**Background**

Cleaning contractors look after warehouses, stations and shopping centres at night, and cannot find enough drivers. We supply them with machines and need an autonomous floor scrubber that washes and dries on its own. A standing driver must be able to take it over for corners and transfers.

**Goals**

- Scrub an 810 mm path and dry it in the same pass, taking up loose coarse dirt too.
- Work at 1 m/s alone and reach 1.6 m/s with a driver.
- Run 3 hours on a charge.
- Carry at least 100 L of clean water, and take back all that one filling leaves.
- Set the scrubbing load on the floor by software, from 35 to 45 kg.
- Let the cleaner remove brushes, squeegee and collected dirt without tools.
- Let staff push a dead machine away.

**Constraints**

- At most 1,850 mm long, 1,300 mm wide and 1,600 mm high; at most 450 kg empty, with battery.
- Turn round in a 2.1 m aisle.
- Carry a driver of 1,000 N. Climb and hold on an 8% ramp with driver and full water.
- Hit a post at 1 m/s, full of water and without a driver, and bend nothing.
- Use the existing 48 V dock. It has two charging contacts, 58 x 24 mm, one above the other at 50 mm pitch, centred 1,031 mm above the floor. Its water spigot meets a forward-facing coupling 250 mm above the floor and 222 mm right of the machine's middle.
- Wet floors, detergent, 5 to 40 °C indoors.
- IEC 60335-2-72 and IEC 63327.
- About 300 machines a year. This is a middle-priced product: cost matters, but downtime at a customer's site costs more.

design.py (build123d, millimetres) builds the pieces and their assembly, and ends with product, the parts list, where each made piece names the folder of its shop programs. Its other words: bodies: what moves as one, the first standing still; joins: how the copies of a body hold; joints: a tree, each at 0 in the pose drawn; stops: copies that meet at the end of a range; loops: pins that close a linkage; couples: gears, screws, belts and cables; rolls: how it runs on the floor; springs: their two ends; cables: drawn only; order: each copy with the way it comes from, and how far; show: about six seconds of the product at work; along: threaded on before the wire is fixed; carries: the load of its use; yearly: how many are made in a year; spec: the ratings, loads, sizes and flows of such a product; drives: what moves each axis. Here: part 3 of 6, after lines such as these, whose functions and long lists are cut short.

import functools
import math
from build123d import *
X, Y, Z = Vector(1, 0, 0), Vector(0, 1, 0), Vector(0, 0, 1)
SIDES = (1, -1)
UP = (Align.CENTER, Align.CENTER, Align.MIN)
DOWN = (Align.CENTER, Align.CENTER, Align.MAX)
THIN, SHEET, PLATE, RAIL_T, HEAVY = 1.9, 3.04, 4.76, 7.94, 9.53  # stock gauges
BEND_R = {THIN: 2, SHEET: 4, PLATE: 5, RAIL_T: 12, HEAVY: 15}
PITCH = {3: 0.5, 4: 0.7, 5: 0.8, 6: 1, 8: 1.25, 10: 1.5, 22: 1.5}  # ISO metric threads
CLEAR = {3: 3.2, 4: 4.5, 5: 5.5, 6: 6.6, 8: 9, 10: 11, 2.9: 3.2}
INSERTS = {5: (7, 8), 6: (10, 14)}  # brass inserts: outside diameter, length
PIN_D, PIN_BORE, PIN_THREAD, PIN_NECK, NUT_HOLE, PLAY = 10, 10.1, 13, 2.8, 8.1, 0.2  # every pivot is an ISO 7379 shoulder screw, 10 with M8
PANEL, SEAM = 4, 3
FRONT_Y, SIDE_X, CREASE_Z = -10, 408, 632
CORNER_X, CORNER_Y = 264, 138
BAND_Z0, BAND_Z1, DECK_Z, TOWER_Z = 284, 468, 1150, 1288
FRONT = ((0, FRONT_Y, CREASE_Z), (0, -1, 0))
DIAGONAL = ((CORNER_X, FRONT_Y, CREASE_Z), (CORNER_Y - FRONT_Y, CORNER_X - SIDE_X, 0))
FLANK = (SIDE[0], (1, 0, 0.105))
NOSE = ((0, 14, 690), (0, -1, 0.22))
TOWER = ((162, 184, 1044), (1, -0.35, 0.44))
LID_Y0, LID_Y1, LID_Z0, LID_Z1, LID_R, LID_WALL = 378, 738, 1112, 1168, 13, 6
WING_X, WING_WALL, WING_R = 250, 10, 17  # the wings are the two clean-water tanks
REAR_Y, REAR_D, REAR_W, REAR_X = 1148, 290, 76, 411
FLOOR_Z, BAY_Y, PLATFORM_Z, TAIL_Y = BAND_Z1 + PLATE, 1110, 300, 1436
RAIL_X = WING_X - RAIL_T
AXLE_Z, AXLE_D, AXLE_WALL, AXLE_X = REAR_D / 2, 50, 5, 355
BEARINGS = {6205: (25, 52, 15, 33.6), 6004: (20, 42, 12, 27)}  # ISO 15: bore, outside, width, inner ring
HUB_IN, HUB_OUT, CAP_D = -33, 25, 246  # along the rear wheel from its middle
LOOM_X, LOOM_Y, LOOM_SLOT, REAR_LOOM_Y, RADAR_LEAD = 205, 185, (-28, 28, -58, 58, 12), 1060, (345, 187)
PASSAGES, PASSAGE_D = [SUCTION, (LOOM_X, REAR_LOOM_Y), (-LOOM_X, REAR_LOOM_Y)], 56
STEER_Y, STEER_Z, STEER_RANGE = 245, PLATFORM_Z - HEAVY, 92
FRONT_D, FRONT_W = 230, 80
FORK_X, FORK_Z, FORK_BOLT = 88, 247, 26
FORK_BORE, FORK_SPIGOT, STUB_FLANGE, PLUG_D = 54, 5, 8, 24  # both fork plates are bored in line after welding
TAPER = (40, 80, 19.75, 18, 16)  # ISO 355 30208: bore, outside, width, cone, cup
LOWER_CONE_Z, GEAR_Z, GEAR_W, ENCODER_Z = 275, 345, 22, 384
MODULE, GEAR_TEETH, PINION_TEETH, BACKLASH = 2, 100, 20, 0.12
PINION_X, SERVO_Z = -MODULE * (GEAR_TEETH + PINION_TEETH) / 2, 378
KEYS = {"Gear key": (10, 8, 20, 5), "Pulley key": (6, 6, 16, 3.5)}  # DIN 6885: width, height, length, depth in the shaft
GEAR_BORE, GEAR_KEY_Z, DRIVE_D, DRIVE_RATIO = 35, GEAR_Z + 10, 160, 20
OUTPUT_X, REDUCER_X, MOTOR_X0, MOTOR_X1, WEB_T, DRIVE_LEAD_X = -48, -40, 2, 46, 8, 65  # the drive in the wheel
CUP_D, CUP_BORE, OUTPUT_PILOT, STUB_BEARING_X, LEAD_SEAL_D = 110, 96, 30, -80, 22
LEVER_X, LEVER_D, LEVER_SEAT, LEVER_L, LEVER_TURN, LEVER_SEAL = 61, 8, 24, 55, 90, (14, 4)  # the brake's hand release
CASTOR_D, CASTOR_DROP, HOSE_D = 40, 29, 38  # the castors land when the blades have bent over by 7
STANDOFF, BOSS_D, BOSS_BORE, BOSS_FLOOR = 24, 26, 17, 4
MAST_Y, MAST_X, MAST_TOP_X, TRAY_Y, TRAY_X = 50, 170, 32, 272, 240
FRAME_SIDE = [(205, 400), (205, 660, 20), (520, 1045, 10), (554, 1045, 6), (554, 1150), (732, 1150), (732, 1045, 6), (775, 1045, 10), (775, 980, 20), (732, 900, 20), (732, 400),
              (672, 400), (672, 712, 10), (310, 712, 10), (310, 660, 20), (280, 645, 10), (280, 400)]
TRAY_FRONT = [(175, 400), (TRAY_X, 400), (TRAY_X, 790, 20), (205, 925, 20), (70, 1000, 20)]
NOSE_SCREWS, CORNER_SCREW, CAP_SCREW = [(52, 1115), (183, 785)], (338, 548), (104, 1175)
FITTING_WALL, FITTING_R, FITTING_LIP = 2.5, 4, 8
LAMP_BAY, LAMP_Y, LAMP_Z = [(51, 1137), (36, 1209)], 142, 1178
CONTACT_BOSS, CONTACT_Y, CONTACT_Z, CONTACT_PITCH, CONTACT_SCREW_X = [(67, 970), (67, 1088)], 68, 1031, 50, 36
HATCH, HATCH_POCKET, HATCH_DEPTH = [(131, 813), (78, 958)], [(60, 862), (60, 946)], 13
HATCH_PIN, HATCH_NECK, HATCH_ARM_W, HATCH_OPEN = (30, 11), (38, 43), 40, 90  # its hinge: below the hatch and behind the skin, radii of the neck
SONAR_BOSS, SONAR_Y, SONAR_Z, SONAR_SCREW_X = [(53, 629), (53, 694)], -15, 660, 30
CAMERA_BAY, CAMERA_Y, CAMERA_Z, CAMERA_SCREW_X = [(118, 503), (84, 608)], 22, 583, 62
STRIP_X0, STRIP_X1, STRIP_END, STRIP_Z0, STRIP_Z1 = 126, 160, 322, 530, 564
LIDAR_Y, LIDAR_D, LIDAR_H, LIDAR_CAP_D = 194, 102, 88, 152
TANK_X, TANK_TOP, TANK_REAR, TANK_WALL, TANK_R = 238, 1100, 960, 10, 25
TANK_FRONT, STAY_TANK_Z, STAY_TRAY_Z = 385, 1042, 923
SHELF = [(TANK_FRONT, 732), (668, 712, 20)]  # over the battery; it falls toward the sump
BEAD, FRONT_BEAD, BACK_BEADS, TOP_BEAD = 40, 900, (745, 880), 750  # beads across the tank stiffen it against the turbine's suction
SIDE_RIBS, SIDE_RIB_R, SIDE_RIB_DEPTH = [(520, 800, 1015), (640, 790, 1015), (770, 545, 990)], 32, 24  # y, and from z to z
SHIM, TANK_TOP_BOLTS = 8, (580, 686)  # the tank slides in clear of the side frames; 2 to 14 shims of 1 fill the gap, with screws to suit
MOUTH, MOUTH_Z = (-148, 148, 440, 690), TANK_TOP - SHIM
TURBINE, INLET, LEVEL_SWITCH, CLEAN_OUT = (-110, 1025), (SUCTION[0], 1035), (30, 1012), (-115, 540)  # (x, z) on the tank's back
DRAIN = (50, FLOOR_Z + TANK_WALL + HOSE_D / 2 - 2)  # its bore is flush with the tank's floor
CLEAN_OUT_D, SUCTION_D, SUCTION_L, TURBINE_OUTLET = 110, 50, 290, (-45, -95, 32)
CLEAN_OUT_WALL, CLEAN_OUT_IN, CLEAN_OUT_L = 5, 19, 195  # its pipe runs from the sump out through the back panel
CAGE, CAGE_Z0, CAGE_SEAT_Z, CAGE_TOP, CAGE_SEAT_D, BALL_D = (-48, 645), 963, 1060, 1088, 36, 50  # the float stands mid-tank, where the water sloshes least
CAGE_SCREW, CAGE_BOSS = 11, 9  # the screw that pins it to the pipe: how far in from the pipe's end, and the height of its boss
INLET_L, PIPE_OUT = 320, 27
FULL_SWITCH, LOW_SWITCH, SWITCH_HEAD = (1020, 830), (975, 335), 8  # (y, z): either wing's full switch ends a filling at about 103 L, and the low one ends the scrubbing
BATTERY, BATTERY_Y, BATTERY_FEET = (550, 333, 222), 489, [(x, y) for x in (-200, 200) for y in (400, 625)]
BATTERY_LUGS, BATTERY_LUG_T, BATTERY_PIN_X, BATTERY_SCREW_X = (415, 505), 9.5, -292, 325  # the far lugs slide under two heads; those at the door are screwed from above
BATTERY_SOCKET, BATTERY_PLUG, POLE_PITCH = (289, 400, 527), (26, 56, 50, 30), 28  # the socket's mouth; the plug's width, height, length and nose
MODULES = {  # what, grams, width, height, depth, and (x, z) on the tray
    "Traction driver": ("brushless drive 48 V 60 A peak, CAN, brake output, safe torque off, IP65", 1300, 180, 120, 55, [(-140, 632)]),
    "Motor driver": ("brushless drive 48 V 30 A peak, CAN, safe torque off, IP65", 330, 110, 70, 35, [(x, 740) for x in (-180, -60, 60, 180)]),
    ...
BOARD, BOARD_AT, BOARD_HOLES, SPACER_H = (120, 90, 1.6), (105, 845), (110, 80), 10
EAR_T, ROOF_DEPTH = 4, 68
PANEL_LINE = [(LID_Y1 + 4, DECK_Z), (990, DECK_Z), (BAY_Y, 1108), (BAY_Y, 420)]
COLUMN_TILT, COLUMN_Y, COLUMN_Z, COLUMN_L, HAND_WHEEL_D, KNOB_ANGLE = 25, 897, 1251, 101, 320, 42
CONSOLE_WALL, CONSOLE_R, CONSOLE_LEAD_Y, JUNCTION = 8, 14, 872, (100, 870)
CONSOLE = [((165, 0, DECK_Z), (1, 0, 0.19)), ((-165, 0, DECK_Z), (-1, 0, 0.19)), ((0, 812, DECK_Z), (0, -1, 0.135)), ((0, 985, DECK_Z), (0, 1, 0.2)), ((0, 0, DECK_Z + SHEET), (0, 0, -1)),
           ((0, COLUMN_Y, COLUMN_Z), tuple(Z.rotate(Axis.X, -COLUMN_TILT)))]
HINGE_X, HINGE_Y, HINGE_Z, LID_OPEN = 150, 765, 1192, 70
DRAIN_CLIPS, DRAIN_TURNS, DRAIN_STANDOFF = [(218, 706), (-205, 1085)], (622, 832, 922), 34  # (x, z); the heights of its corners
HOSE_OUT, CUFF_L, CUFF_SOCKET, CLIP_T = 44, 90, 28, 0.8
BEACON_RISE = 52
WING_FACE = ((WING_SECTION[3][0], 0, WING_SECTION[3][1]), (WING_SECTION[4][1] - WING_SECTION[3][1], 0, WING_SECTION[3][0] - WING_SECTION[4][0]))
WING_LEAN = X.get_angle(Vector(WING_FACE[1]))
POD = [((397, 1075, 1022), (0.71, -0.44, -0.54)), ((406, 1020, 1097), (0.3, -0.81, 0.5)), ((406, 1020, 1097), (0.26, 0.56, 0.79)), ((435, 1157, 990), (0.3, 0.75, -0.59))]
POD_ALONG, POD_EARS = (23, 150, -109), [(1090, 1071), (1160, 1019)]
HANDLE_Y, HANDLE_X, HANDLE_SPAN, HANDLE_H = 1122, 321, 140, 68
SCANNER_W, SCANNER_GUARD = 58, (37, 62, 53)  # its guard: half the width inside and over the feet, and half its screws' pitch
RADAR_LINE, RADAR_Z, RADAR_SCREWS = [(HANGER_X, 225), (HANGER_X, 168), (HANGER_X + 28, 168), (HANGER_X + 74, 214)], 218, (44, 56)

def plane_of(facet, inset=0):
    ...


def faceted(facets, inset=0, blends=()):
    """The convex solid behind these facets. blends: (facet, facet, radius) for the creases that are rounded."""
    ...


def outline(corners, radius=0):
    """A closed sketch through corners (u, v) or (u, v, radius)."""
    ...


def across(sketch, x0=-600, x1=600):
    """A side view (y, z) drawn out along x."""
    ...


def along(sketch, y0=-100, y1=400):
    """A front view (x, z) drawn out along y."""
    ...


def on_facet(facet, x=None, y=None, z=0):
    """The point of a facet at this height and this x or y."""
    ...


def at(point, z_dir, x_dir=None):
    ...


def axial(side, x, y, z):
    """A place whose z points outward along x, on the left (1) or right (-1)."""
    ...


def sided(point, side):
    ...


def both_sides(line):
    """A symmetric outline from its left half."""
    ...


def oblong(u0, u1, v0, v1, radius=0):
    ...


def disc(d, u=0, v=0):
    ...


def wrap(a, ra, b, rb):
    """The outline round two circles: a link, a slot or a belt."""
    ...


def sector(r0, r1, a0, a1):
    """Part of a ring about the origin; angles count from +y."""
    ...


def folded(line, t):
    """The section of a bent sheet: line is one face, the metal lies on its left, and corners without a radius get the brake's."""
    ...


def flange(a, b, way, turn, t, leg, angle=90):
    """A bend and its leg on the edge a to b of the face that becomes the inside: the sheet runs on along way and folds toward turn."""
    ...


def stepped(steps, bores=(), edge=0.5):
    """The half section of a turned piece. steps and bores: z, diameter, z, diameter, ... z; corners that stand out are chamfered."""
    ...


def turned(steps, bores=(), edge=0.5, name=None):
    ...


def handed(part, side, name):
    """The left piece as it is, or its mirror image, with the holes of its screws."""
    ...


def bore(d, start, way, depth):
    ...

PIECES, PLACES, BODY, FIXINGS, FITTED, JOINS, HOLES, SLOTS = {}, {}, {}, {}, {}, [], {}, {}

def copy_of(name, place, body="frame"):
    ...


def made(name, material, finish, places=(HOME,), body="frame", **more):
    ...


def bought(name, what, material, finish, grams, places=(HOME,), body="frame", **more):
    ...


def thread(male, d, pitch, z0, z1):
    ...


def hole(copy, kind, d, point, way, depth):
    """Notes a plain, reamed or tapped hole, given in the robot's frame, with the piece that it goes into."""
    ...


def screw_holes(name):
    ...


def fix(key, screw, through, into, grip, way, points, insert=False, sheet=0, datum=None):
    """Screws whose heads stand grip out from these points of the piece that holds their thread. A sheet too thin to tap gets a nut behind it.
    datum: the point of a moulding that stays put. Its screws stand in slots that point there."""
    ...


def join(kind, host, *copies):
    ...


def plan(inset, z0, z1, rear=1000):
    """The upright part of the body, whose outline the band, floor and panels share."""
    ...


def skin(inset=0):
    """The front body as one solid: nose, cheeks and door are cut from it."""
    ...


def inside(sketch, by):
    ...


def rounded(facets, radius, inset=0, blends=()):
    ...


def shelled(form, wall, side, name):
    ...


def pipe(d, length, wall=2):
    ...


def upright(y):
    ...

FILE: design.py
def blister(half, y, end, way, radius, drafts=(3, 3, 3, 3), inset=0):
    """A drafted block with this front outline at y. The facet end closes it: at the front (way -1) or at the back (way 1)."""
    corners, point, normal = both_sides(half), Vector(end[0]), Vector(end[1]) * -way
    walls = [((a[0], y, a[1]), tuple(Vector(b[1] - a[1], 0, a[0] - b[0]).normalized() + Y * (way * math.tan(math.radians(draft))))) for a, b, draft in zip(corners, corners[1:] + corners[:1], drafts)]
    ends = [(end[0], tuple(normal)), (tuple(point - Y * (60 * way)), tuple(-normal))]
    return rounded(walls + ends, FITTING_R, inset, [(a, b, radius) for a, b in zip(walls, walls[1:] + walls[:1])])


def lip(facet, half, radius):
    """The flange by which a fitting is bonded behind its window."""
    with BuildPart() as plate:
        extrude(Plane.XZ.offset(-on_facet(facet, x=0, z=half[1][1]).Y - 12) * inside(outline(both_sides(half), radius), -FITTING_LIP), 60, dir=-Y)
        add(faceted([facet], PANEL), mode=Mode.INTERSECT)
        add(faceted([facet], PANEL + FITTING_WALL), mode=Mode.SUBTRACT)
    return plate.part


def screw_posts(x, y, z, d=6.5, length=4.5):
    return [Solid.make_cone(d / 2, d / 2 - 0.2, length, Plane((s * x, y + FITTING_WALL, z), z_dir=Y)) for s in SIDES]


def bay(name, facet, half, radius, floor, drafts):
    form = functools.partial(blister, half, on_facet(facet, x=0, z=half[0][1]).Y + PANEL, upright(floor), 1, radius, drafts)
    with BuildPart() as piece:
        add(form(-FITTING_WALL))
        add(faceted([facet], PANEL), mode=Mode.INTERSECT)
        add(lip(facet, half, radius))
        add([form(), *screw_holes(name)], mode=Mode.SUBTRACT)
    return piece.part


def make_lamp_bay():
    return bay("Lamp bay", NOSE, LAMP_BAY, 12, LAMP_Y, (3, 3, 3, 20))


def camera_window():
    return along(oblong(-51, 51, CAMERA_Z - 12, CAMERA_Z + 12, 3), CAMERA_Y, CAMERA_Y + FITTING_WALL)


def make_camera_bay():
    with BuildPart() as piece:
        add([bay("Camera bay", FRONT, CAMERA_BAY, 6, CAMERA_Y, (12, 3, 12, 63)), *screw_posts(CAMERA_SCREW_X, CAMERA_Y, CAMERA_Z)])
        add([camera_window(), *screw_holes("Camera bay")], mode=Mode.SUBTRACT)
    return piece.part


def mound(name, half, face, radius, posts):
    form = functools.partial(blister, half, face, upright(face), -1, radius, (14, 14, 14, 2))
    with BuildPart() as piece:
        add(form())
        add([form(FITTING_WALL), skin()], mode=Mode.SUBTRACT)
        add(posts)
        add(screw_holes(name), mode=Mode.SUBTRACT)
    return piece.part


def make_contact_boss():
    return mound("Contact boss", CONTACT_BOSS, CONTACT_Y, 14, screw_posts(CONTACT_SCREW_X, CONTACT_Y, CONTACT_Z, 14, 6.5))


def make_sonar_boss():
    return mound("Sonar boss", SONAR_BOSS, SONAR_Y, 7, screw_posts(SONAR_SCREW_X, SONAR_Y, SONAR_Z))


def make_hatch():
    pad = functools.partial(blister, HATCH, 140, NOSE, -1, 20, (1.5, 1.5, 1.5, 1.5))
    pocket = functools.partial(blister, HATCH_POCKET, 62, (tuple(plane_of(NOSE, HATCH_DEPTH).origin), NOSE[1]), 1, 16, (12, 8, 12, 30))
    with BuildPart() as cup:
        add(pocket(-FITTING_WALL))
        add(faceted([NOSE], 1), mode=Mode.INTERSECT)
    with BuildPart() as hatch:
        add(pad())
        add(pad(FITTING_WALL), mode=Mode.SUBTRACT)
        add(faceted([NOSE], PANEL + FITTING_WALL), mode=Mode.SUBTRACT)
        add(cup.part)
        add(pocket(), mode=Mode.SUBTRACT)
    return hatch.part


def make_hatch_hinge():
    """It stands on the mast; x is the pin, y runs up the nose and z points out of it."""
    foot, half = HATCH_PIN[1] - STANDOFF, HATCH_ARM_W / 2 + PLAY
    with BuildPart() as base:
        extrude(Plane.XY.offset(foot) * oblong(-45, 45, -16, 10, 3), 3)
        extrude(Plane.YZ * outline([(-5, foot), (5, foot), (5, 5, 4), (-5, 5, 4)]), half + 8, both=True)
        extrude(oblong(-half, half, -6, 10), 20, both=True, mode=Mode.SUBTRACT)
        add(bore(4, X * -half, X, 2 * half))
        add(screw_holes("Hatch hinge"), mode=Mode.SUBTRACT)
    return base.part


def make_hatch_arm():
    """A goose neck, which carries the hatch out round the window's lower edge."""
    (r0, r1), pad = HATCH_NECK, HATCH_PIN[1] - FITTING_WALL
    with BuildPart() as arm:
        for sketch in (sector(r0, r1, -183, -80), wrap((0, 0), 4.5, (0, -r0), 2), oblong(r0, r0 + 24, pad - 3, pad)):
            add(across(sketch, -HATCH_ARM_W / 2, HATCH_ARM_W / 2))
        add(bore(4.1, X * -HATCH_ARM_W, X, 2 * HATCH_ARM_W), mode=Mode.SUBTRACT)
    return arm.part


def make_charge_socket():
    with BuildPart() as socket:
        extrude(oblong(-38, 38, -22, 22, 5), 3)
        revolve(stepped((-30, 30, 0, 38, 7)), Axis.Z)
        add([*(bore(7, (s * 7, 0, 7), -Z, 25) for s in SIDES), *screw_holes("Charge socket")], mode=Mode.SUBTRACT)
    return socket.part


def light_lens(side, name):
    view = Plane(on_facet(DIAGONAL, x=STRIP_END), x_dir=Z.cross(Vector(DIAGONAL[1])), z_dir=DIAGONAL[1])
    with BuildPart() as lens:
        add(along(outline([(STRIP_X1, STRIP_Z0, 5), (CORNER_X, STRIP_Z0), (CORNER_X, STRIP_Z1), (STRIP_X0, STRIP_Z1, 5)]), -30, 30))
        extrude(view * outline([(-100, STRIP_Z0), (0, STRIP_Z0, 16.5), (0, STRIP_Z1, 16.5), (-100, STRIP_Z1)]), 30, both=True)
        add(plan(0, 400, 700), mode=Mode.INTERSECT)
        add(plan(PANEL, 400, 700), mode=Mode.SUBTRACT)
    return handed(lens.part, side, name)


def make_light_lens_left():
    return light_lens(1, "Light lens left")


def make_light_lens_right():
    return light_lens(-1, "Light lens right")


def make_led_tape():
    with BuildPart() as tape:
        add(plan(PANEL, -6, 6))
        add(plan(PANEL + 3, -9, 9), mode=Mode.SUBTRACT)
        add(along(oblong(STRIP_X1, STRIP_END - 12, -9, 9)), mode=Mode.INTERSECT)
    return tape.part


# ---- Steel behind the covers
def side_frame(side, name):
    x, lean = SIDE_X - STANDOFF, (tuple(plane_of(FLANK, STANDOFF).origin), FLANK[1])
    top = on_facet(lean, y=0, z=TANK_TOP + SHEET)
    knee = top.Z - (x - top.X) / FLANK[1][2]
    view = Plane((x, 0, knee), x_dir=Y, z_dir=FLANK[1]) * Pos(0, -knee)
    with BuildPart() as frame:
        add(along(folded([(x - 46, FLOOR_Z), (x, FLOOR_Z), (x, knee), (top.X, top.Z), (TANK_X - 48, top.Z)], SHEET), 100, 900))
        extrude(view * outline(FRAME_SIDE), 200, both=True, mode=Mode.INTERSECT)
        extrude(view * outline([(380, 770), (672, 770), (672, 985), (556, 985)], 15), 10, both=True, mode=Mode.SUBTRACT)
    return handed(frame.part, side, name)


def make_side_frame_left():
    return side_frame(1, "Side frame left")


def make_side_frame_right():
    return side_frame(-1, "Side frame right")


def make_corner_bracket():
    with BuildPart() as bracket:
        extrude(Plane.YZ * folded([(0, CORNER_SCREW[1] + 13 - FLOOR_Z), (0, 0), (48, 0)], SHEET), 44, both=True)
        add(screw_holes("Corner bracket"), mode=Mode.SUBTRACT)
    return bracket.part

def make_mast():
    """It follows the nose, and two ears follow the sides of the cap."""
    face, back = ((tuple(plane_of(NOSE, STANDOFF + t).origin), NOSE[1]) for t in (0, SHEET))
    normal, side = Vector(NOSE[1]).normalized(), plane_of(TOWER, STANDOFF + SHEET)
    angle, rise, top = normal.get_angle(side.z_dir), normal.cross(side.z_dir).normalized(), on_facet(face, x=0, z=TOWER_Z - PANEL)
    out, knee = rise.cross(normal), top.Z - (top.Y - MAST_Y) / NOSE[1][2]
    crease = lambda z: on_facet((tuple(side.origin), TOWER[1]), y=on_facet(back, x=0, z=z).Y, z=z) - out * (BEND_R[SHEET] * math.tan(math.radians(angle / 2)))
    view = Plane(back[0], x_dir=X, z_dir=normal)
    flat = lambda x, z, *r: (x, view.to_local_coords(on_facet(back, x=0, z=z)).Y, *r)
    low = crease(790)
    ear0, ear1 = (low + rise * (rise.dot(on_facet(TOWER, x=CAP_SCREW[0], z=CAP_SCREW[1]) - low) + d) for d in (-18, 18))
    edge = [flat(MAST_X, 400), flat(MAST_X, 760, 6), flat(low.X, 760, 8), flat(low.X, low.Z), flat(ear1.X, ear1.Z), flat(MAST_TOP_X, 1235, 20), flat(MAST_TOP_X, 1350)]
    with BuildPart() as mast:
        add(across(folded([(LIDAR_Y + 64, top.Z), (top.Y, top.Z), (MAST_Y, knee), (MAST_Y, FLOOR_Z), (MAST_Y + 45, FLOOR_Z)], SHEET)))
        extrude(view * outline(both_sides(edge)), 150, both=True, mode=Mode.INTERSECT)
        extrude([view * outline(both_sides([flat(111, 912), flat(55, 1085)]), 15), view * outline(both_sides([flat(58, 1130), flat(36, 1196)]), 8)], 10, both=True, mode=Mode.SUBTRACT)
        extrude(FLAP * oblong(-HATCH_ARM_W / 2 - 2, HATCH_ARM_W / 2 + 2, -6, HATCH_NECK[1] + 3, 2), -STANDOFF, mode=Mode.SUBTRACT)
        add(along(oblong(-125, 125, 510, 705, 15), MAST_Y - 1, MAST_Y + 5), mode=Mode.SUBTRACT)
        add([flange(sided(ear0, s), sided(ear1, s), sided(out, s), -normal, SHEET, 54, angle) for s in SIDES])
        add(screw_holes("Mast"), mode=Mode.SUBTRACT)
    return mast.part


def make_mast_stay():
    """It steadies the lidar and the tray against the recovery tank."""
    top, tank, tray = TOWER_Z - PANEL - SHEET - PLATE, TANK_FRONT - PLATE, TRAY_Y + PLATE
    line = [(LIDAR_Y + 38, top), (LIDAR_Y + 74, top), (tank, STAY_TANK_Z + 30), (tank, STAY_TANK_Z - 30), (tray, STAY_TRAY_Z + 26), (tray, STAY_TRAY_Z - 14)]
    with BuildPart() as stay:
        extrude(Plane.YZ * folded(line, PLATE), 26, both=True)
        add(screw_holes("Mast stay"), mode=Mode.SUBTRACT)
    return stay.part


def make_tray():
    with BuildPart() as tray:
        add(across(folded([(TRAY_Y, 1010), (TRAY_Y, FLOOR_Z), (TRAY_Y + 44, FLOOR_Z)], PLATE)))
        add(along(outline(both_sides([(TRAY_FRONT[0][0], 560, 15), *TRAY_FRONT]))), mode=Mode.INTERSECT)
        add(screw_holes("Tray"), mode=Mode.SUBTRACT)
    return tray.part


def make_drip_roof():
    """What drips through the seams of the covers runs off beside the electrics."""
    eaves, ridge = (Vector(x, z) for x, z, _ in TRAY_FRONT[-2:])
    with BuildPart() as roof:
        add(along(folded(both_sides([(-p.X, p.Y) for p in (eaves + (ridge - eaves).normalized() * 6, ridge)]), THIN), TRAY_Y - ROOF_DEPTH, TRAY_Y + PLATE))
    return roof.part


def make_back_panel():
    x = WING_X - 1
    with BuildPart() as panel:
        add(across(folded(PANEL_LINE, SHEET)))
        extrude(outline(both_sides([(345, 700), (345, 778, 5), (296, 778, 5), (296, 950, 8), (x, 950, 4), (x, 1200)])), 1200, mode=Mode.INTERSECT)
        vents = [wrap((TURBINE[0] - 60, z), 3, (TURBINE[0] + 60, z), 3) for z in range(900, 1041, 20)]
        lean = (Vector(DRAIN_CLIPS[0][0], DRAIN_TURNS[0]) - Vector(*DRAIN)).normalized()
        add([*(along(sketch, BAY_Y - 1, BAY_Y + 5) for sketch in (*vents, wrap(DRAIN, 30, Vector(*DRAIN) + lean * 80, 30), disc(CLEAN_OUT_D + 30, *CLEAN_OUT))), *screw_holes("Back panel")], mode=Mode.SUBTRACT)
    return panel.part


# ---- Recovery tank
def tank_side():
    def bead(y, z, way):
        p = Vector(y, z)
        return [tuple(p - way * BEAD)[:2], (*tuple(p + Z.cross(way) * BEAD)[:2], 15), tuple(p + way * BEAD)[:2]]
    return outline([(TANK_FRONT, MOUTH_Z), *bead(TANK_FRONT, FRONT_BEAD, -Y), *SHELF, (SHELF[1][0], FLOOR_Z), (TANK_REAR, FLOOR_Z),
                    *(corner for z in BACK_BEADS for corner in bead(TANK_REAR, z, Y)), (TANK_REAR, TANK_TOP), *bead(TOP_BEAD, TANK_TOP, -X)[:2], (TOP_BEAD - BEAD + SHIM, MOUTH_Z)], TANK_R + 2)


@functools.cache
def tank_form(inset=0):
    r = SIDE_RIB_R + TANK_R
    ribs = [Pos(s * (TANK_X + SIDE_RIB_R - SIDE_RIB_DEPTH), y, 0) * Rot(0, 0, 90 - 90 * s) * Solid.revolve(Plane.XZ * outline([(0, z0 - r), (r, z0 - r, r), (r, z1 + r, r), (0, z1 + r)]), 360, Axis.Z)
            for s in SIDES for y, z0, z1 in SIDE_RIBS]
    with BuildPart() as body:
        add(across(inside(tank_side(), TANK_R), TANK_R - TANK_X, TANK_X - TANK_R))
        add(ribs, mode=Mode.SUBTRACT)
        offset(amount=TANK_R - inset, kind=Kind.ARC)
    return body.part


def tank_mouth():
    return Solid.extrude(Plane.XY.offset(MOUTH_Z - 20) * oblong(*MOUTH, 30), Z * 30)


def tank_port():
    return bore(CLEAN_OUT_D, (CLEAN_OUT[0], TANK_REAR - 20, CLEAN_OUT[1]), Y, 30)


def make_recovery_tank():
    with BuildPart() as tank:
        add(shelled(tank_form, TANK_WALL, 1, "Recovery tank"))
        point = Solid.make_cone(HOSE_D / 2, 0, 0.3 * HOSE_D, Plane(on_tank(*DRAIN, -TANK_R).position, z_dir=-Y))  # the drain's socket ends in the drill's point
        add([tank_mouth(), tank_port(), point], mode=Mode.SUBTRACT)
    return tank.part


def make_lid_gasket():
    """The lid's own weight bends the thin lip over. It leans outward, so the suction presses it tighter."""
    mouth, rise = oblong(*MOUTH, 30), LID_Z0 - MOUTH_Z + 0.3
    with BuildPart() as gasket:
        for foot, mode in ((0.2, Mode.ADD), (2, Mode.SUBTRACT)):
            add(Solid.make_loft([(Pos(0, 0, z) * inside(mouth, foot - z)).outer_wire() for z in (0, rise)], True), mode=mode)
        extrude(inside(mouth, -8), 3)
        extrude(inside(mouth, -0.6), -TANK_WALL)
        extrude(inside(mouth, 4), 20, both=True, mode=Mode.SUBTRACT)
    return gasket.part


def make_tank_shim():
    with BuildPart() as shim:
        extrude(oblong(-15, 20, -15, 15, 3), SHIM)
        extrude(wrap((-20, 0), 3.5, (0, 0), 3.5), SHIM, mode=Mode.SUBTRACT)
    return shim.part


def make_basket():
    with BuildPart() as basket:
        revolve(stepped((-36, 54, -16, 44, 0, 76, 130), (-36, HOSE_D + 0.4, 2, 72, 128, 0, 130), 0), Axis.Z)
        with Locations((0, 0, 65)), PolarLocations(37, 16):
            Box(6, 6, 100, mode=Mode.SUBTRACT)
        add(screw_holes("Basket"), mode=Mode.SUBTRACT)
    return basket.part


def make_inlet_pipe():
    return pipe(HOSE_D, INLET_L)


def make_drain_pipe():
    return pipe(HOSE_D, PIPE_OUT + TANK_R)


def make_turbine():
    with BuildPart() as turbine:
        revolve(stepped((0, 140, 60, 96, 125), (0, 89.6, 4.35, 40, 9, 128, 54, 10.1, 110, 0, 125), 1), Axis.Z)
        with PolarLocations(74, 3, 30):
            Box(34, 20, 5, align=UP)
        add(bore(HOSE_D, TURBINE_OUTLET, Y, 80))
        add([bore(128, Z * 9, Z, 45), bore(HOSE_D - 4, TURBINE_OUTLET, Y, 90), *screw_holes("Turbine")], mode=Mode.SUBTRACT)
    return turbine.part


def make_turbine_gasket():
    return turned((0, 90, 6), (0, 52, 6), 0)


def make_hose_cuff():
    return turned((-20, 46, 5), (-20, HOSE_D - 2, 0, 33, 5), 0)


def make_impeller():
    with BuildPart() as impeller:
        revolve(stepped((48, 120, 53.8, 10, 109.8)), Axis.Z)
        with Locations((0, 0, 10)), PolarLocations(41, 9):
            Box(36, 1.5, 38, align=UP)
    return impeller.part


def make_suction_pipe():
    with BuildPart() as piece:
        add(pipe(SUCTION_D, SUCTION_L))
        add(screw_holes("Suction pipe"), mode=Mode.SUBTRACT)
    return piece.part


def make_float_cage():
    """Air comes in through the mesh, rises through the seat, 48 above the full level, and crosses the head to the pipe's socket."""
    x, socket, r = TURBINE[0] - CAGE[0], TANK_REAR - SUCTION_L - CAGE[1], BALL_D / 2 + 2
    with BuildPart() as cage:
        extrude(Plane.XY.offset(CAGE_SEAT_Z) * wrap((x, 0), 31, (0, 0), r + 5), CAGE_TOP - CAGE_SEAT_Z)
        add([bore(2 * r + 6, Z * (CAGE_Z0 - 3), Z, CAGE_SEAT_Z - CAGE_Z0 + 3), bore(60, (x, 0, TURBINE[1] - 30), Z, CAGE_SEAT_Z - TURBINE[1] + 30), bore(SUCTION_D + 6, (x, 0, TURBINE[1]), Y, socket + 25)])
        add(bore(9, (x, socket + CAGE_SCREW, TURBINE[1] + SUCTION_D / 2), Z, CAGE_BOSS))
        extrude(Plane.XY.offset(CAGE_SEAT_Z + 3) * wrap((x, 0), 28, (0, 0), r + 2), CAGE_TOP - CAGE_SEAT_Z - 6, mode=Mode.SUBTRACT)
        add([bore(2 * r, Z * CAGE_Z0, Z, CAGE_SEAT_Z - CAGE_Z0), bore(CAGE_SEAT_D, Z * CAGE_SEAT_Z, Z, 3), bore(48, (x, 0, TURBINE[1] - 25), Z, CAGE_SEAT_Z - TURBINE[1] + 28),
             bore(SUCTION_D - 4, (x, 0, TURBINE[1]), Y, socket), bore(SUCTION_D - 0.08, (x, socket, TURBINE[1]), Y, 25), *screw_holes("Float cage")], mode=Mode.SUBTRACT)
        with Locations((0, 0, CAGE_Z0)), PolarLocations(r + 1, 14):
            Box(5, 7, CAGE_SEAT_Z - CAGE_Z0 - 3, align=UP, mode=Mode.SUBTRACT)
    return cage.part


def make_float_ball():
    with BuildPart() as ball:
        Sphere(BALL_D / 2)
    return ball.part


def make_silencer():
    return turned((-110, PASSAGE_D - 2, -3, PASSAGE_D + 1, 0, PASSAGE_D - 0.2, PLATE, PASSAGE_D + 8, PLATE + 3, HOSE_D, 35), (-110, HOSE_D - 4, 35))


def make_clean_out_pipe():
    return pipe(CLEAN_OUT_D, CLEAN_OUT_L, CLEAN_OUT_WALL)


def make_clean_out_port():
    with BuildPart() as port:
        revolve(stepped((-12, CLEAN_OUT_D + 14, 22), (-12, CLEAN_OUT_D, 0, CLEAN_OUT_D - 2 * CLEAN_OUT_WALL, 18, 0, 22), 1), Axis.Z)
        with Locations((0, 0, 22)):
            Box(80, 8, 16, align=UP)
    return port.part


def make_level_switch():
    return turned((-70, 18, -10, 22, 0, 32, SWITCH_HEAD))


def make_hose_tail():
    return turned((-10, 22, 0, 32, 10, 8, 30), (-10, 6, 30), 0.3)


def make_drain_plug():
    with BuildPart() as plug:
        revolve(stepped((-10, 22, 0, 30, 3)), Axis.Z)
        Box(24, 5, 14, align=UP)
    return plug.part


def make_filler_cap():
    with BuildPart() as cap:
        revolve(stepped((-10, 50, 0, 66, 12), (-10, 44, 8, 0, 12), 1), Axis.Z)
        with PolarLocations(36, 10):
            Cylinder(6, 12, align=UP, mode=Mode.SUBTRACT)
    return cap.part


def make_drain_clip():
    with BuildPart() as clip:
        with BuildSketch(Plane.XZ):
            for t, mode in ((CLIP_T, Mode.ADD), (0, Mode.SUBTRACT)):
                lips = outline(both_sides([(12 + t, DRAIN_STANDOFF), (26 + t, DRAIN_STANDOFF + 26)]))
                for area in (oblong(-13 - t, 13 + t, CLIP_T - t, DRAIN_STANDOFF, 1 + t), disc(HOSE_OUT - 0.4 + 2 * t, 0, DRAIN_STANDOFF), lips):
                    add(area, mode=mode)
        extrude(amount=10, both=True)
        add(screw_holes("Drain clip"), mode=Mode.SUBTRACT)
    return clip.part


def make_drain_cuff():
    """The soft neck lies in the clip, and is pinched to hold the flow back."""
    end, neck = CUFF_L / 2, CUFF_L / 2 - CUFF_SOCKET - 3
    return turned((-end, HOSE_OUT + 6, -neck, HOSE_OUT, neck, HOSE_OUT + 6, end), (-end, HOSE_OUT + 0.2, CUFF_SOCKET - end, HOSE_D, end))


def make_drain_cap():
    with BuildPart() as cap:
        revolve(stepped((-20, HOSE_D + 3, 0, HOSE_OUT + 8, 5), edge=1), Axis.Z)
        Box(36, 6, 16, align=UP)
    return cap.part


def make_water_filter():
    with BuildPart() as bowl:
        revolve(stepped((0, 56, 12, 26, 110, 64, 140, 56, 215), edge=2), Axis.Z)
        add(bore(8, (0, -50, 125), Y, 100))
        add(screw_holes("Water filter"), mode=Mode.SUBTRACT)
    return bowl.part


def make_dock_coupling():
    """An elbow, whose mouth looks forward at the dock."""
    with BuildPart() as coupling:
        revolve(stepped((0, 50, 12, 30, 26), edge=1), Axis.Z)
        extrude(Plane.XY.offset(22) * oblong(-24, 17, -17, 17, 3), 34)
        add([bore(12, (0, 0, 0), Z, 40), bore(24, (-24, 0, 40), X, 32), *screw_holes("Dock coupling")], mode=Mode.SUBTRACT)
    return coupling.part


# ---- Electrics and sensors
def eared(name, width, height, depth, fins=0):
    """A housing on a base with two ears."""
    with BuildPart() as unit:
        extrude(oblong(-width / 2, width / 2, -height / 2, height / 2, 3), EAR_T)
        extrude(oblong(14 - width / 2, width / 2 - 14, -height / 2, height / 2, 3), depth)
        if fins:
            with Locations((0, 0, depth)), GridLocations(10, 0, fins, 1):
                Box(5, height, 12, mode=Mode.SUBTRACT)
        add(screw_holes(name), mode=Mode.SUBTRACT)
    return unit.part


def make_module(name):
    _, _, width, height, depth, _ = MODULES[name]
    return eared(name, width, height, depth, (width - 40) // 10 * (height > 60))


def make_junction_box():
    return eared("Junction box", 160, 100, 40)


def make_water_pump():
    with BuildPart() as pump:
        add([eared("Water pump", 100, 60, 66), bore(54, (0, 30, 38), Y, 62)])
    return pump.part


def make_water_valve():
    with BuildPart() as valve:
        add([eared("Water valve", 70, 44, 30), bore(32, Z * 30, Z, 36)])
    return valve.part


def plug_nose():
    wide, high, _, nose = BATTERY_PLUG
    return Solid.extrude(oblong(4 - wide / 2, wide / 2 - 4, 4 - high / 2, high / 2 - 4, 2), Z * -nose)


def make_battery():
    """Its socket is on the end behind the door."""
    (width, depth, height), socket = BATTERY, PACK.inverse() * SOCKET
    with BuildPart() as pack:
        extrude(Plane.XY.offset(6) * oblong(-width / 2, width / 2, -depth / 2, depth / 2, 6), height)
        add([bore(40, (x, y - BATTERY_Y, 0), Z, 6) for x, y in BATTERY_FEET])
        extrude(Plane.XY.offset(150) * oblong(width / 2, width / 2 + 36, -70, 70), 16)
        extrude(Plane.XY.offset(150) * oblong(width / 2, width / 2 + 26, -58, 58), 16, mode=Mode.SUBTRACT)
        for row in (Pos(0, y - BATTERY_Y) for y in BATTERY_LUGS):
            extrude([row * oblong(width / 2 - 20, BATTERY_SCREW_X + 12, -12, 12, 4), row * oblong(BATTERY_PIN_X - 14, 20 - width / 2, -12, 12, 4)], BATTERY_LUG_T)
            extrude(row * wrap((BATTERY_PIN_X - 20, 0), 8, (BATTERY_PIN_X, 0), PIN_D / 2 + 0.3), BATTERY_LUG_T, mode=Mode.SUBTRACT)
        extrude(socket * oblong(-16, 14, -30, 30, 2), -80)
        add([socket * plug_nose(), *screw_holes("Battery")], mode=Mode.SUBTRACT)
    return pack.part


def make_battery_plug():
    wide, high, long, _ = BATTERY_PLUG
    with BuildPart() as piece:
        extrude(oblong(-wide / 2, wide / 2, -high / 2, high / 2, 3), long)
        add(plug_nose())
        chamfer(piece.edges().group_by(Axis.Z)[0], 1)
        extrude(Plane.XZ * oblong(0, wide / 2 + 34, 1, long - 1, 6), 6, both=True)
        extrude(Plane.XZ * oblong(wide / 2 + 2, wide / 2 + 27, 8, long - 8, 4), 6, both=True, mode=Mode.SUBTRACT)
    return piece.part


def make_io_board():
    with BuildPart() as board:
        Box(*BOARD, align=UP)
        with GridLocations(*BOARD_HOLES, 2, 2):
            Hole(CLEAR[3] / 2)
    return board.part


def make_board_spacer():
    with BuildPart() as spacer:
        with BuildSketch():
            RegularPolygon(2.75, 6, major_radius=False)
        extrude(amount=SPACER_H)
        Cylinder(1.5, 6, align=DOWN)
        add(screw_holes("Board spacer"), mode=Mode.SUBTRACT)
    return spacer.part


def make_lidar():
    return turned((0, LIDAR_D, 20, LIDAR_D - 2, LIDAR_H), name="Lidar")


def make_lidar_cap():
    return turned((-3, LIDAR_D + 8, 2, LIDAR_CAP_D, 13), (-3, LIDAR_D - 1.8, 0, CLEAR[6], 8, 14, 13), 1)


def make_scanner():
    with BuildPart() as scanner:
        extrude(oblong(-SCANNER_W / 2, SCANNER_W / 2, -SCANNER_W / 2, SCANNER_W / 2, 5), SCANNER_W)
        revolve(stepped((50, 44, 85), edge=4), Axis.Z)
        add(screw_holes("Scanner"), mode=Mode.SUBTRACT)
    return scanner.part


def make_scanner_guard():
    """A strap round the scanner's body; the head looks out under it."""
    half, foot, _ = SCANNER_GUARD
    with BuildPart() as guard:
        extrude(Plane.XZ * folded(both_sides([(-foot, 0), (-half, 0), (-half, SCANNER_W + 1)]), THIN), SCANNER_W / 2, both=True)
        add([bore(46, Z * SCANNER_W, Z, 5), *screw_holes("Scanner guard")], mode=Mode.SUBTRACT)
    return guard.part


def make_depth_camera():
    with BuildPart() as camera:
        extrude(oblong(-76, 76, -19, 19, 17), 3)
        extrude(oblong(-50, 50, -11, 11, 3), -16)
        extrude(Plane.XY.offset(3) * oblong(-48, 48, -10, 10, 9), -1, mode=Mode.SUBTRACT)
        add([*(bore(d, (x, 0, 2), -Z, 2) for x, d in ((-34, 11), (-12, 14), (12, 8), (34, 11))), *screw_holes("Depth camera")], mode=Mode.SUBTRACT)
    return camera.part


def make_sonar():
    with BuildPart() as sonar:
        extrude(oblong(-40, 40, -26, 26, 5), 3)
        Cylinder(7, 8, align=DOWN)
        revolve(stepped((1.5, 26, 3), (1.5, 21, 3), 0), Axis.Z, mode=Mode.SUBTRACT)
        add([bore(15, Z * 2, Z, 1), *screw_holes("Sonar")], mode=Mode.SUBTRACT)
    return sonar.part


def make_spot_lamp():
    with BuildPart() as lamp:
        extrude(wrap((-16, 0), 20, (16, 0), 20), 18)
        extrude(Plane.XY.offset(18) * wrap((-16, 0), 17, (16, 0), 17), -5, mode=Mode.SUBTRACT)
        with Locations((-16, 0, 13), (16, 0, 13)):
            Cone(7, 14, 4, align=DOWN, mode=Mode.SUBTRACT)  # two reflectors
        add(screw_holes("Spot lamp"), mode=Mode.SUBTRACT)
    return lamp.part


def make_contact_block():
    with BuildPart() as block:
        extrude(oblong(-53, 53, -44.5, 44.5, 9), 4)
        with GridLocations(0, CONTACT_PITCH, 1, 2):
            Hole(4)
            with Locations((0, 0, 4)):
                Box(58, 24, 4, mode=Mode.SUBTRACT)
        add(screw_holes("Contact block"), mode=Mode.SUBTRACT)
    return block.part


def make_contact_plate():
    with BuildPart() as plate:
        Box(58, 24, 3, align=UP)
        Cylinder(4, 8, align=DOWN)
    return plate.part


def make_tail_lamp():
    with BuildPart() as lamp:
        extrude(oblong(-44, 44, -22, 22, 5), 3)
        extrude(oblong(-32, 32, -22, 22, 5), 7)
        add(screw_holes("Tail lamp"), mode=Mode.SUBTRACT)
    return lamp.part


def make_grommet():
    return turned((-4, 15, 0, 14, PLATE, 20, PLATE + 3), (-4, 5, PLATE + 3), 0)


def make_large_grommet():
    return turned((-4, PASSAGE_D + 2, 0, PASSAGE_D, PLATE, PASSAGE_D + 6, PLATE + 3), (-4, 48, PLATE + 3), 0)


def make_slot_grommet():
    slot = oblong(*LOOM_SLOT)
    with BuildPart() as grommet:
        for z, height, grow in ((-3, 3, 1), (0, PLATE, 0), (PLATE, 3, 3)):
            extrude(Plane.XY.offset(z) * inside(slot, -grow), height)
        extrude(inside(slot, 2.5), 10, both=True, mode=Mode.SUBTRACT)
    return grommet.part


def make_loom_saddle():
    with BuildPart() as saddle:
        extrude(Plane.XZ * oblong(-30, 30, 0, 51, 6), 7, both=True)
        extrude([Plane.XZ * oblong(-27, 27, EAR_T, 48, 4), Plane.XZ * oblong(-4.5, 4.5, 40, 60)], 7, both=True, mode=Mode.SUBTRACT)
        add(screw_holes("Loom saddle"), mode=Mode.SUBTRACT)
    return saddle.part


def make_radar():
    with BuildPart() as radar:
        extrude(oblong(-27, 27, -33, 33, 5), 16)
        extrude(oblong(-16, 16, -30, 30, 3), 21)
        add([*(bore(9, (s * 5, 19, 21), -Z, 1) for s in SIDES), *screw_holes("Radar")], mode=Mode.SUBTRACT)
    return radar.part


def make_radar_bracket():
    with BuildPart() as bracket:
        extrude(folded(RADAR_LINE, SHEET), 35, both=True)
        add(screw_holes("Radar bracket"), mode=Mode.SUBTRACT)
    return bracket.part


def pod_face(side=1):
    normal = sided(POD[0][1], side)
    return at(sided(POD[0][0], side), normal, normal.cross(sided(POD_ALONG, side)).cross(normal))


def pod_window():
    pull = Vector(WING_FACE[1]).normalized()
    return Rot(0, WING_LEAN, 0) * Solid.make_loft([(Pos(pull * -d) * pod_face() * oblong(-w - 56, w + 56, -w - 15, w + 15, 3)).outer_wire() for d, w in ((-1, 0), (6, 0.4))], True)


def pod(side, name):
    """Drawn with the wing's face upright, so that it leaves its mould along x."""
    facets, normal = [*POD, (tuple(plane_of(WING_FACE, 30).origin), tuple(-Vector(WING_FACE[1])))], Vector(WING_FACE[1]).normalized()
    with BuildPart() as shell:
        add(rounded(facets, FITTING_R))
        for y, z in POD_EARS:
            extrude(at(on_facet(WING_FACE, y=y, z=z), normal, Y) * wrap((0, 0), 6, (-9, -12), 8), FITTING_WALL)
        add([rounded(facets, FITTING_R, FITTING_WALL), faceted([WING_FACE])], mode=Mode.SUBTRACT)
    with BuildPart() as piece:
        add(Rot(0, WING_LEAN, 0) * shell.part)
        add(pod_window(), mode=Mode.SUBTRACT)
    return handed(piece.part, side, name)


def make_pod_left():
    return pod(1, "Pod left")


def make_pod_right():
    return pod(-1, "Pod right")


# ---- Driver's place
def console_form(inset=0):
    return rounded(CONSOLE, CONSOLE_R, inset)


def make_console():
    return shelled(console_form, CONSOLE_WALL, 1, "Console")


def make_steering_sensor():
    return turned((-45, 55, 0, 92, 5, 46, 40), (-45, 0, -30, 20.1, 40), 1, "Steering sensor")


def make_sensor_shaft():
    with BuildPart() as shaft:
        revolve(stepped((-29.9, 20, 42, 18, 69.5)), Axis.Z)
        extrude(Plane.XY.offset(46) * oblong(0, 11, -3, 3), 20)
        add(screw_holes("Sensor shaft"), mode=Mode.SUBTRACT)
    return shaft.part


def make_hand_wheel():
    r = HAND_WHEEL_D / 2 - 13
    with BuildPart() as wheel:
        revolve(stepped((42, 62, 78), edge=5), Axis.Z)
        for angle in (-90, 30, 150):
            extrude(Rot(0, 0, angle) * (Plane.XZ * outline([(15, 52), (r, COLUMN_L - 7), (r, COLUMN_L + 5), (15, 68)])), 11, both=True)
        revolve(Plane.XZ * oblong(r - 13, r + 13, COLUMN_L - 14, COLUMN_L + 14, 12), Axis.Z)
        add(Rot(0, 0, KNOB_ANGLE) * Pos(r, 0, COLUMN_L) * Solid.revolve(Plane.XZ * outline([(0, 0), (8, 0), (8, 18), (22, 26, 8), (22, 48, 10), (0, 48)]), 360, Axis.Z))
        extrude(Plane.XY.offset(42) * oblong(0, 11.3, -3, 3), 28, mode=Mode.SUBTRACT)
        add([bore(18.05, Z * 42, Z, 28), *screw_holes("Hand wheel")], mode=Mode.SUBTRACT)
    return wheel.part


def make_stop_button():
    return turned((-36, 19, -10, 22, 0, 30, 12, 22, 17, 40, 29), edge=1)


def make_key_switch():
    with BuildPart() as switch:
        revolve(stepped((-36, 19, -10, 22, 0, 30, 8), edge=1), Axis.Z)
        extrude(Plane.XZ * oblong(-10, 10, 6, 30, 5), 1.5, both=True)
    return switch.part


def make_beacon():
    with BuildPart() as beacon:
        revolve(Plane.XZ * outline([(0, 0), (30, 0), (30, 40), (28, 42), (26, 92, 14), (0, 92)]), Axis.Z)
        add([*(Solid.make_torus(28, 1.4, Plane.XY.offset(z)) for z in (50, 58, 66)), *screw_holes("Beacon")], mode=Mode.SUBTRACT)
    return beacon.part


def make_beacon_riser():
    return turned((0, 56, BEACON_RISE), (0, 20, BEACON_RISE), 1, "Beacon riser")


def make_screen():
    with BuildPart() as screen:
        extrude(oblong(-95, 95, -54, 54, 8), 20)
        extrude(Plane.XY.offset(19) * oblong(-78, 78, -44, 44), 1, mode=Mode.SUBTRACT)
        add(screw_holes("Screen"), mode=Mode.SUBTRACT)
    return screen.part


def make_pedal():
    with BuildPart() as pedal:
        add(eared("Pedal", 118, 134, 12))
        extrude(Plane.YZ * outline([(-62, 12), (62, 12), (62, 17, 2), (-62, 44, 4)]), 40, both=True)
    return pedal.part


def make_hinge_base():
    foot = DECK_Z + SHEET - HINGE_Z
    with BuildPart() as base:
        extrude(Plane.XY.offset(foot) * oblong(-34, 34, -14, 14, 3), 10)
        extrude(Plane.YZ * outline([(-10, foot), (10, foot), (10, 10, 9), (-10, 10, 9)]), 20, both=True)
        Box(24.4, 30, 44, mode=Mode.SUBTRACT)
        add(bore(8, X * -20, X, 40))
        add(screw_holes("Hinge base"), mode=Mode.SUBTRACT)
    return base.part


def make_hinge_leaf():
    top = LID_Z1 - HINGE_Z
    with BuildPart() as leaf:
        extrude(Plane.XY.offset(top) * oblong(-30, 30, -80, -48, 3), 4)
        extrude(Plane.YZ * wrap((0, 0), 9, (-60, top + 6), 5), 12, both=True)
        add([bore(8.1, X * -20, X, 40), *screw_holes("Hinge leaf")], mode=Mode.SUBTRACT)
    return leaf.part


def make_grab_handle():
    half = HANDLE_SPAN / 2
    with BuildPart() as handle:
        extrude(Plane.XZ * outline([*both_sides([(half + 14, 0), (half + 2, HANDLE_H, 22)]), *both_sides([(half - 12, 0), (half - 17, HANDLE_H - 17, 10)])[::-1]]), 13, both=True)
        fillet([e for e in handle.edges() if abs((e @ 0.5).Y) > 12 and (e @ 0.5).Z > 1], 5)
        add([*(bore(12, (s * half, 0, 8), Z, 60) for s in SIDES), *screw_holes("Grab handle")], mode=Mode.SUBTRACT)
    return handle.part


# ---- Parts list: screws and inserts
STEEL, INOX, ALU, PE = "mild steel S235", "stainless steel 304", "aluminium 6061-T6", "HDPE"
WHITE, GREY, DARK, BLACK, RED = "#d9dbe3 plastic", "#b9babb plastic", "#55585e plastic", "#26272a plastic", "#f2837f plastic"
COAT, ZINC, BRIGHT, CYAN = "#2b2c2e paint", "zinc steel", "stainless steel", "#5fe0fa plastic"
# Every metric screw and nut but the hand knobs is set with medium thread locker
SCREWS = {**{f"Button screw M{d}x{n}": (f"ISO7380 M{d}x{n} A2", d, n) for d in (3, 4, 5, 6, 8, 10) for n in (8, 10, 12, 16, 20, 25, 30)},
          **{f"Cap screw M{d}x{n}": (f"ISO4762 M{d}x{n} A2", d, n) for d, n in ((3, 6), (4, 60), (6, 25), (8, 20), (8, 25), (10, 20))},
          **{f"Flange screw M6x{n}": (f"flanged button screw ISO 7380-2 M6x{n} A2", 6, n) for n in (12, 16, 20)},
          **{f"Shoulder screw {n}": (f"shoulder screw 10 x {n}, M8, ISO 7379, 12.9, black zinc flake", 8, n + PIN_THREAD) for n in (10, 16, 20, 40)},
          "Tapping screw": ("TAPPING 2.9x9.5 A2", 2.9, 9.5), "Long tapping screw": ("TAPPING 2.9x13 A2", 2.9, 13),
          "Star knob": ("star knob 32, M6x16 stud A2, DIN 6336", 6, 16), "Yellow knob": ("star knob 32, M6x20 stud A2, DIN 6336", 6, 20),
          "Gate knob": ("star knob 32, M6x25 stud A2, DIN 6336", 6, 25)}
PIECES["Pivot nut"] = {"bought": "ISO4032 M8 stainless", "finish": BRIGHT}
PIECES["Camera nut"] = {"bought": "ISO4032 M3 stainless", "finish": BRIGHT}
PIECES["Stud nut"] = {"bought": "ISO4032 M6 stainless", "finish": BRIGHT}
PIECES["Clinch nut"] = {"bought": "CLINCH M6", "finish": BRIGHT}
# The tanks and the thin band have closed bosses, spin-welded into their walls, so no screw has a way to the water
BOSSED = ("Wing left-1", "Wing right-1", "Recovery tank-1", "Band-1")
bought("Weld boss", "closed spin-weld boss 20 x 20 with moulded-in brass insert M6", PE, GREY, 11, (), threads=thread(False, 6, PITCH[6], 0, -INSERTS[6][1]))
for d, (outside, length) in INSERTS.items():
    bought(f"Insert M{d}", f"closed-end knurled heat-set insert M{d}, {outside} x {length}", "brass", "brass", {5: 1.4, 6: 6}[d], (), threads=thread(False, d, PITCH[d], 0, 1 - length))


def bearing(size, place, housing, shaft, floats=False):
    """On a shaft that stands still the inner ring slides on and is clamped by the end screw. One that floats slides in its housing."""
    for ring, host in (("outer", housing), ("inner", shaft)):
        PIECES[f"Bearing {size} {ring}"] = {"bought": f"BEARING {size}"}  # sealed on both sides
        copy = copy_of(f"Bearing {size} {ring}", place, BODY[host])
        if BODY[host] != "frame" and not (floats and host == housing):
            join("press", host, copy)


# ---- Parts list: frame and rear wheels
made("Rail", STEEL, COAT, [Pos(RAIL_X, 0, 0), Pos(-WING_X, 0, 0)])
made("Floor plate", STEEL, COAT, [Pos(0, 0, BAND_Z1)])
made("Steering plate", STEEL, COAT, [Pos(0, 0, STEER_Z)])
made("Cross plate", STEEL, COAT, [Pos(0, BAY_Y, 0)])
made("Platform", STEEL, COAT, [Pos(0, 0, PLATFORM_Z)])
made("Mat", "rubber NBR", "black rubber", [Pos(0, 0, PLATFORM_Z + PLATE)])
made("Axle tube", "structural steel S355", COAT, [axial(1, 0, REAR_Y, AXLE_Z)])
REAR_HUBS, REAR_BODIES = [axial(s, REAR_X, REAR_Y, AXLE_Z) for s in SIDES], ["left wheel", "right wheel"]
made("Stub axle", "structural steel S355", COAT, REAR_HUBS)
bought("Rear wheel", "polyurethane wheel 290 x 76 on a cast iron centre, for two 6205", "cast iron and polyurethane", "#b4b5b6 plastic", 10500, REAR_HUBS, REAR_BODIES)
made("Wheel cap", "ABS", "#d2d3d5 plastic", [hub * Pos(0, 0, REAR_W / 2 - 2) for hub in REAR_HUBS], REAR_BODIES)
made("Wheel spacer", ALU, "aluminium", [hub * Pos(0, 0, HUB_IN + BEARINGS[6205][2]) for hub in REAR_HUBS])
bought("Axle washer", "large washer ISO 7093 M10", "steel", ZINC, 12, [hub * Pos(0, 0, HUB_OUT) for hub in REAR_HUBS])
for k, (s, hub) in enumerate(zip(SIDES, REAR_HUBS), 1):
    join("weld", f"Rail-{k}", "Floor plate-1", "Steering plate-1", "Cross plate-1", "Platform-1", "Axle tube-1")
    join("weld", "Axle tube-1", f"Stub axle-{k}")
    join("snap", f"Rear wheel-{k}", f"Wheel cap-{k}")
    for z in (HUB_IN, HUB_OUT - BEARINGS[6205][2]):
        bearing(6205, hub * Pos(0, 0, z), f"Rear wheel-{k}", f"Stub axle-{k}")
    fix("rear wheels", "Button screw M10x20", [], f"Stub axle-{k}", 3, X * s, [(s * (REAR_X + HUB_OUT - 0.5), REAR_Y, AXLE_Z)])
join("glue", "Platform-1", "Mat-1")

# ---- Parts list: steering and traction
KING, AXLE = Pos(0, STEER_Y, 0), axial(1, 0, STEER_Y, FRONT_D / 2)
SERVO = Pos(PINION_X, STEER_Y, SERVO_Z + PLATE)


def circle_of(place, radius, count, z=0, start=45):
    return [(place * Rot(0, 0, start + 360 * k / count) * Pos(radius, 0, z)).position for k in range(count)]


made("Fork plate", STEEL, COAT, [axial(1, FORK_X, STEER_Y, 0)], "fork")
made("Bearing plate", STEEL, COAT, [axial(-1, FORK_X, STEER_Y, 0)], "fork")
made("Fork bridge", STEEL, COAT, [KING], "fork")
made("Lead guard", INOX, BRIGHT, [KING * Pos(0, 0, FORK_Z - HEAVY - THIN)], "fork")
made("Kingpin", "steel C45", "blackened steel", [KING], "fork")
made("Kingpin housing", STEEL, "blackened steel", [KING])
RACES = [KING * Pos(0, 0, LOWER_CONE_Z + TAPER[2]) * Rot(180, 0, 0), KING * Pos(0, 0, GEAR_Z - TAPER[2])]

bought("Taper cup", "taper roller bearing 30208, 40 x 80 x 19.75", "bearing steel 100Cr6", "ground steel", 139, RACES)
bought("Taper cone", "taper roller bearing 30208, 40 x 80 x 19.75", "bearing steel 100Cr6", "ground steel", 281, RACES, "fork")
bought("Kingpin seal", "shaft seal 52 x 80 x 10", "rubber NBR", "black rubber", 35, [KING * Pos(0, 0, LOWER_CONE_Z - 11)])
made("Steering gear", "steel C45", "blackened steel", [KING * Pos(0, 0, GEAR_Z)], "fork")
bought("Gear key", "parallel key DIN 6885 AB 10 x 8 x 20", "steel C45", "steel", 12,
       [KING * Rot(0, 0, turn) * Pos(GEAR_BORE / 2 - KEYS["Gear key"][3], 0, GEAR_KEY_Z) for turn in (0, 180)], "fork")
bought("Kingpin nut", "self-locking slotted round nut KM6, M30 x 1.5", "steel", ZINC, 43, [KING * Pos(0, 0, GEAR_Z + GEAR_W)], "fork", threads=thread(False, 30, 1.5, 0, 7))
made("Servo bracket", STEEL, COAT, [Pos(PINION_X, STEER_Y, PLATFORM_Z)])
made("Gear guard", STEEL, COAT, [KING * Pos(0, 0, SERVO_Z + PLATE)])
SERVO_UNIT = "servo gear motor 48 V 200 W with encoder, planetary gearbox 20:1"
bought("Steering servo", SERVO_UNIT, "aluminium and steel", "black paint", 2300, [SERVO])
bought("Servo shaft", SERVO_UNIT, "steel", "ground steel", 90, [SERVO * Rot(0, 0, 180 / PINION_TEETH)], "pinion")
made("Steering pinion", "steel C45", "blackened steel", [Pos(PINION_X, STEER_Y, GEAR_Z) * Rot(0, 0, 180 / PINION_TEETH)], "pinion")
bought("Pinion washer", "large washer DIN 440 M5", "stainless steel", BRIGHT, 3.6, [Pos(PINION_X, STEER_Y, GEAR_Z - 2)], "pinion")
RING_UNIT = "absolute magnetic encoder ring and reader 64, bore 25"
bought("Encoder ring", RING_UNIT, "steel", "steel", 190, [KING * Pos(0, 0, ENCODER_Z)], "fork")
bought("Encoder reader", RING_UNIT, "plastic", BLACK, 25, [KING * Pos(-32.6, 0, SERVO_Z + PLATE)])
DRIVE_UNIT = "wheel drive 48 V 850 W: brushless motor, sealed planetary reducer 20:1, 24 V spring brake 8 N m with over-centre hand release and its switch, encoder"
for name, finish, grams, body in (("motor", "black paint", 4600, "fork"), ("rotor", "steel", 1700, "traction rotor"), ("reducer", "dark grey paint", 3100, "fork"),
                                  ("output", "steel", 3300, "front wheel"), ("brake", ZINC, 620, "fork"), ("encoder", BLACK, 30, "fork")):
    bought(f"Traction {name}", DRIVE_UNIT, "steel", finish, grams, [AXLE], body)
made("Motor cup", ALU, "aluminium", [AXLE], "fork")
LEVER = at((LEVER_X, STEER_Y, FRONT_D / 2), -Y, -Z)
bought("Brake lever", DRIVE_UNIT, "steel", ZINC, 65, [LEVER], "brake lever")
bought("Lever seal", "shaft seal 8 x 14 x 4", "rubber NBR", "black rubber", 1, [LEVER * Pos(0, 0, CUP_D / 2 - 1)], "fork")
hole("Motor cup-1", "plain", LEVER_SEAL[0], LEVER.position - Y * (CUP_D / 2), Y, 10)
bought("Front wheel", "polyurethane drive wheel 230 x 80 on a dished iron rim", "cast iron and polyurethane", "#a9adb0 plastic", 6200, [AXLE], "front wheel")
made("Wheel stub", "steel C45", ZINC, [AXLE], "front wheel")
made("Stub housing", ALU, "aluminium", [AXLE], "fork")
bought("Blanking plug", "sealing plug for a 24 hole", "rubber EPDM", "black rubber", 16,
       [axial(1, FORK_X + FORK_SPIGOT, STEER_Y, FRONT_D / 2), axial(-1, FORK_X + HEAVY + STUB_FLANGE, STEER_Y, FRONT_D / 2)], "fork")
bought("Lead seal", "push-in sealing grommet for a 22 hole and four 5 leads, IP67", "rubber EPDM", "black rubber", 4, [KING * Pos(DRIVE_LEAD_X, 0, (FRONT_D + CUP_D) / 2)], "fork")
bearing(6004, AXLE * Pos(0, 0, STUB_BEARING_X), "Stub housing-1", "Wheel stub-1", floats=True)
join("weld", "Fork bridge-1", "Fork plate-1", "Bearing plate-1")
join("press", "Kingpin housing-1", "Taper cup-1", "Taper cup-2", "Kingpin seal-1")
join("press", "Motor cup-1", "Blanking plug-1", "Lead seal-1", "Lever seal-1")
join("press", "Stub housing-1", "Blanking plug-2")
join("glue", "Kingpin-1", "Encoder ring-1")
join("press", "Servo shaft-1", "Steering pinion-1")
for d, way in ((LEAD_SEAL_D, -Z), (4, Z)):  # the leads come in at the top, and the cup drains at the bottom
    hole("Motor cup-1", "plain", d, AXLE.position + X * DRIVE_LEAD_X - way * (CUP_D / 2), way, 10)
fix("Lead guard-1", "Button screw M4x8", ["Lead guard-1"], "Fork bridge-1", THIN, -Z, [(40.5, STEER_Y + s * 21, FORK_Z - HEAVY) for s in SIDES])
fix("kingpin", "Button screw M8x20", ["Fork bridge-1"], "Kingpin-1", HEAVY, -Z, circle_of(KING, 35, 4, FORK_Z))
fix("housing", "Cap screw M8x20", ["Steering plate-1"], "Kingpin housing-1", HEAVY, Z, circle_of(KING, 60, 4, STEER_Z))
fix("servo bracket", "Button screw M8x16", ["Servo bracket-1"], "Steering plate-1", PLATE, Z, [(PINION_X + dx, STEER_Y + s * 99, PLATFORM_Z) for dx in (-30, 20) for s in SIDES])
fix("servo", "Button screw M5x12", ["Steering servo-1"], "Servo bracket-1", 7, Z, circle_of(SERVO, 45, 4))
fix("pinion", "Button screw M5x12", [], "Servo shaft-1", 2, -Z, [(PINION_X, STEER_Y, GEAR_Z)])
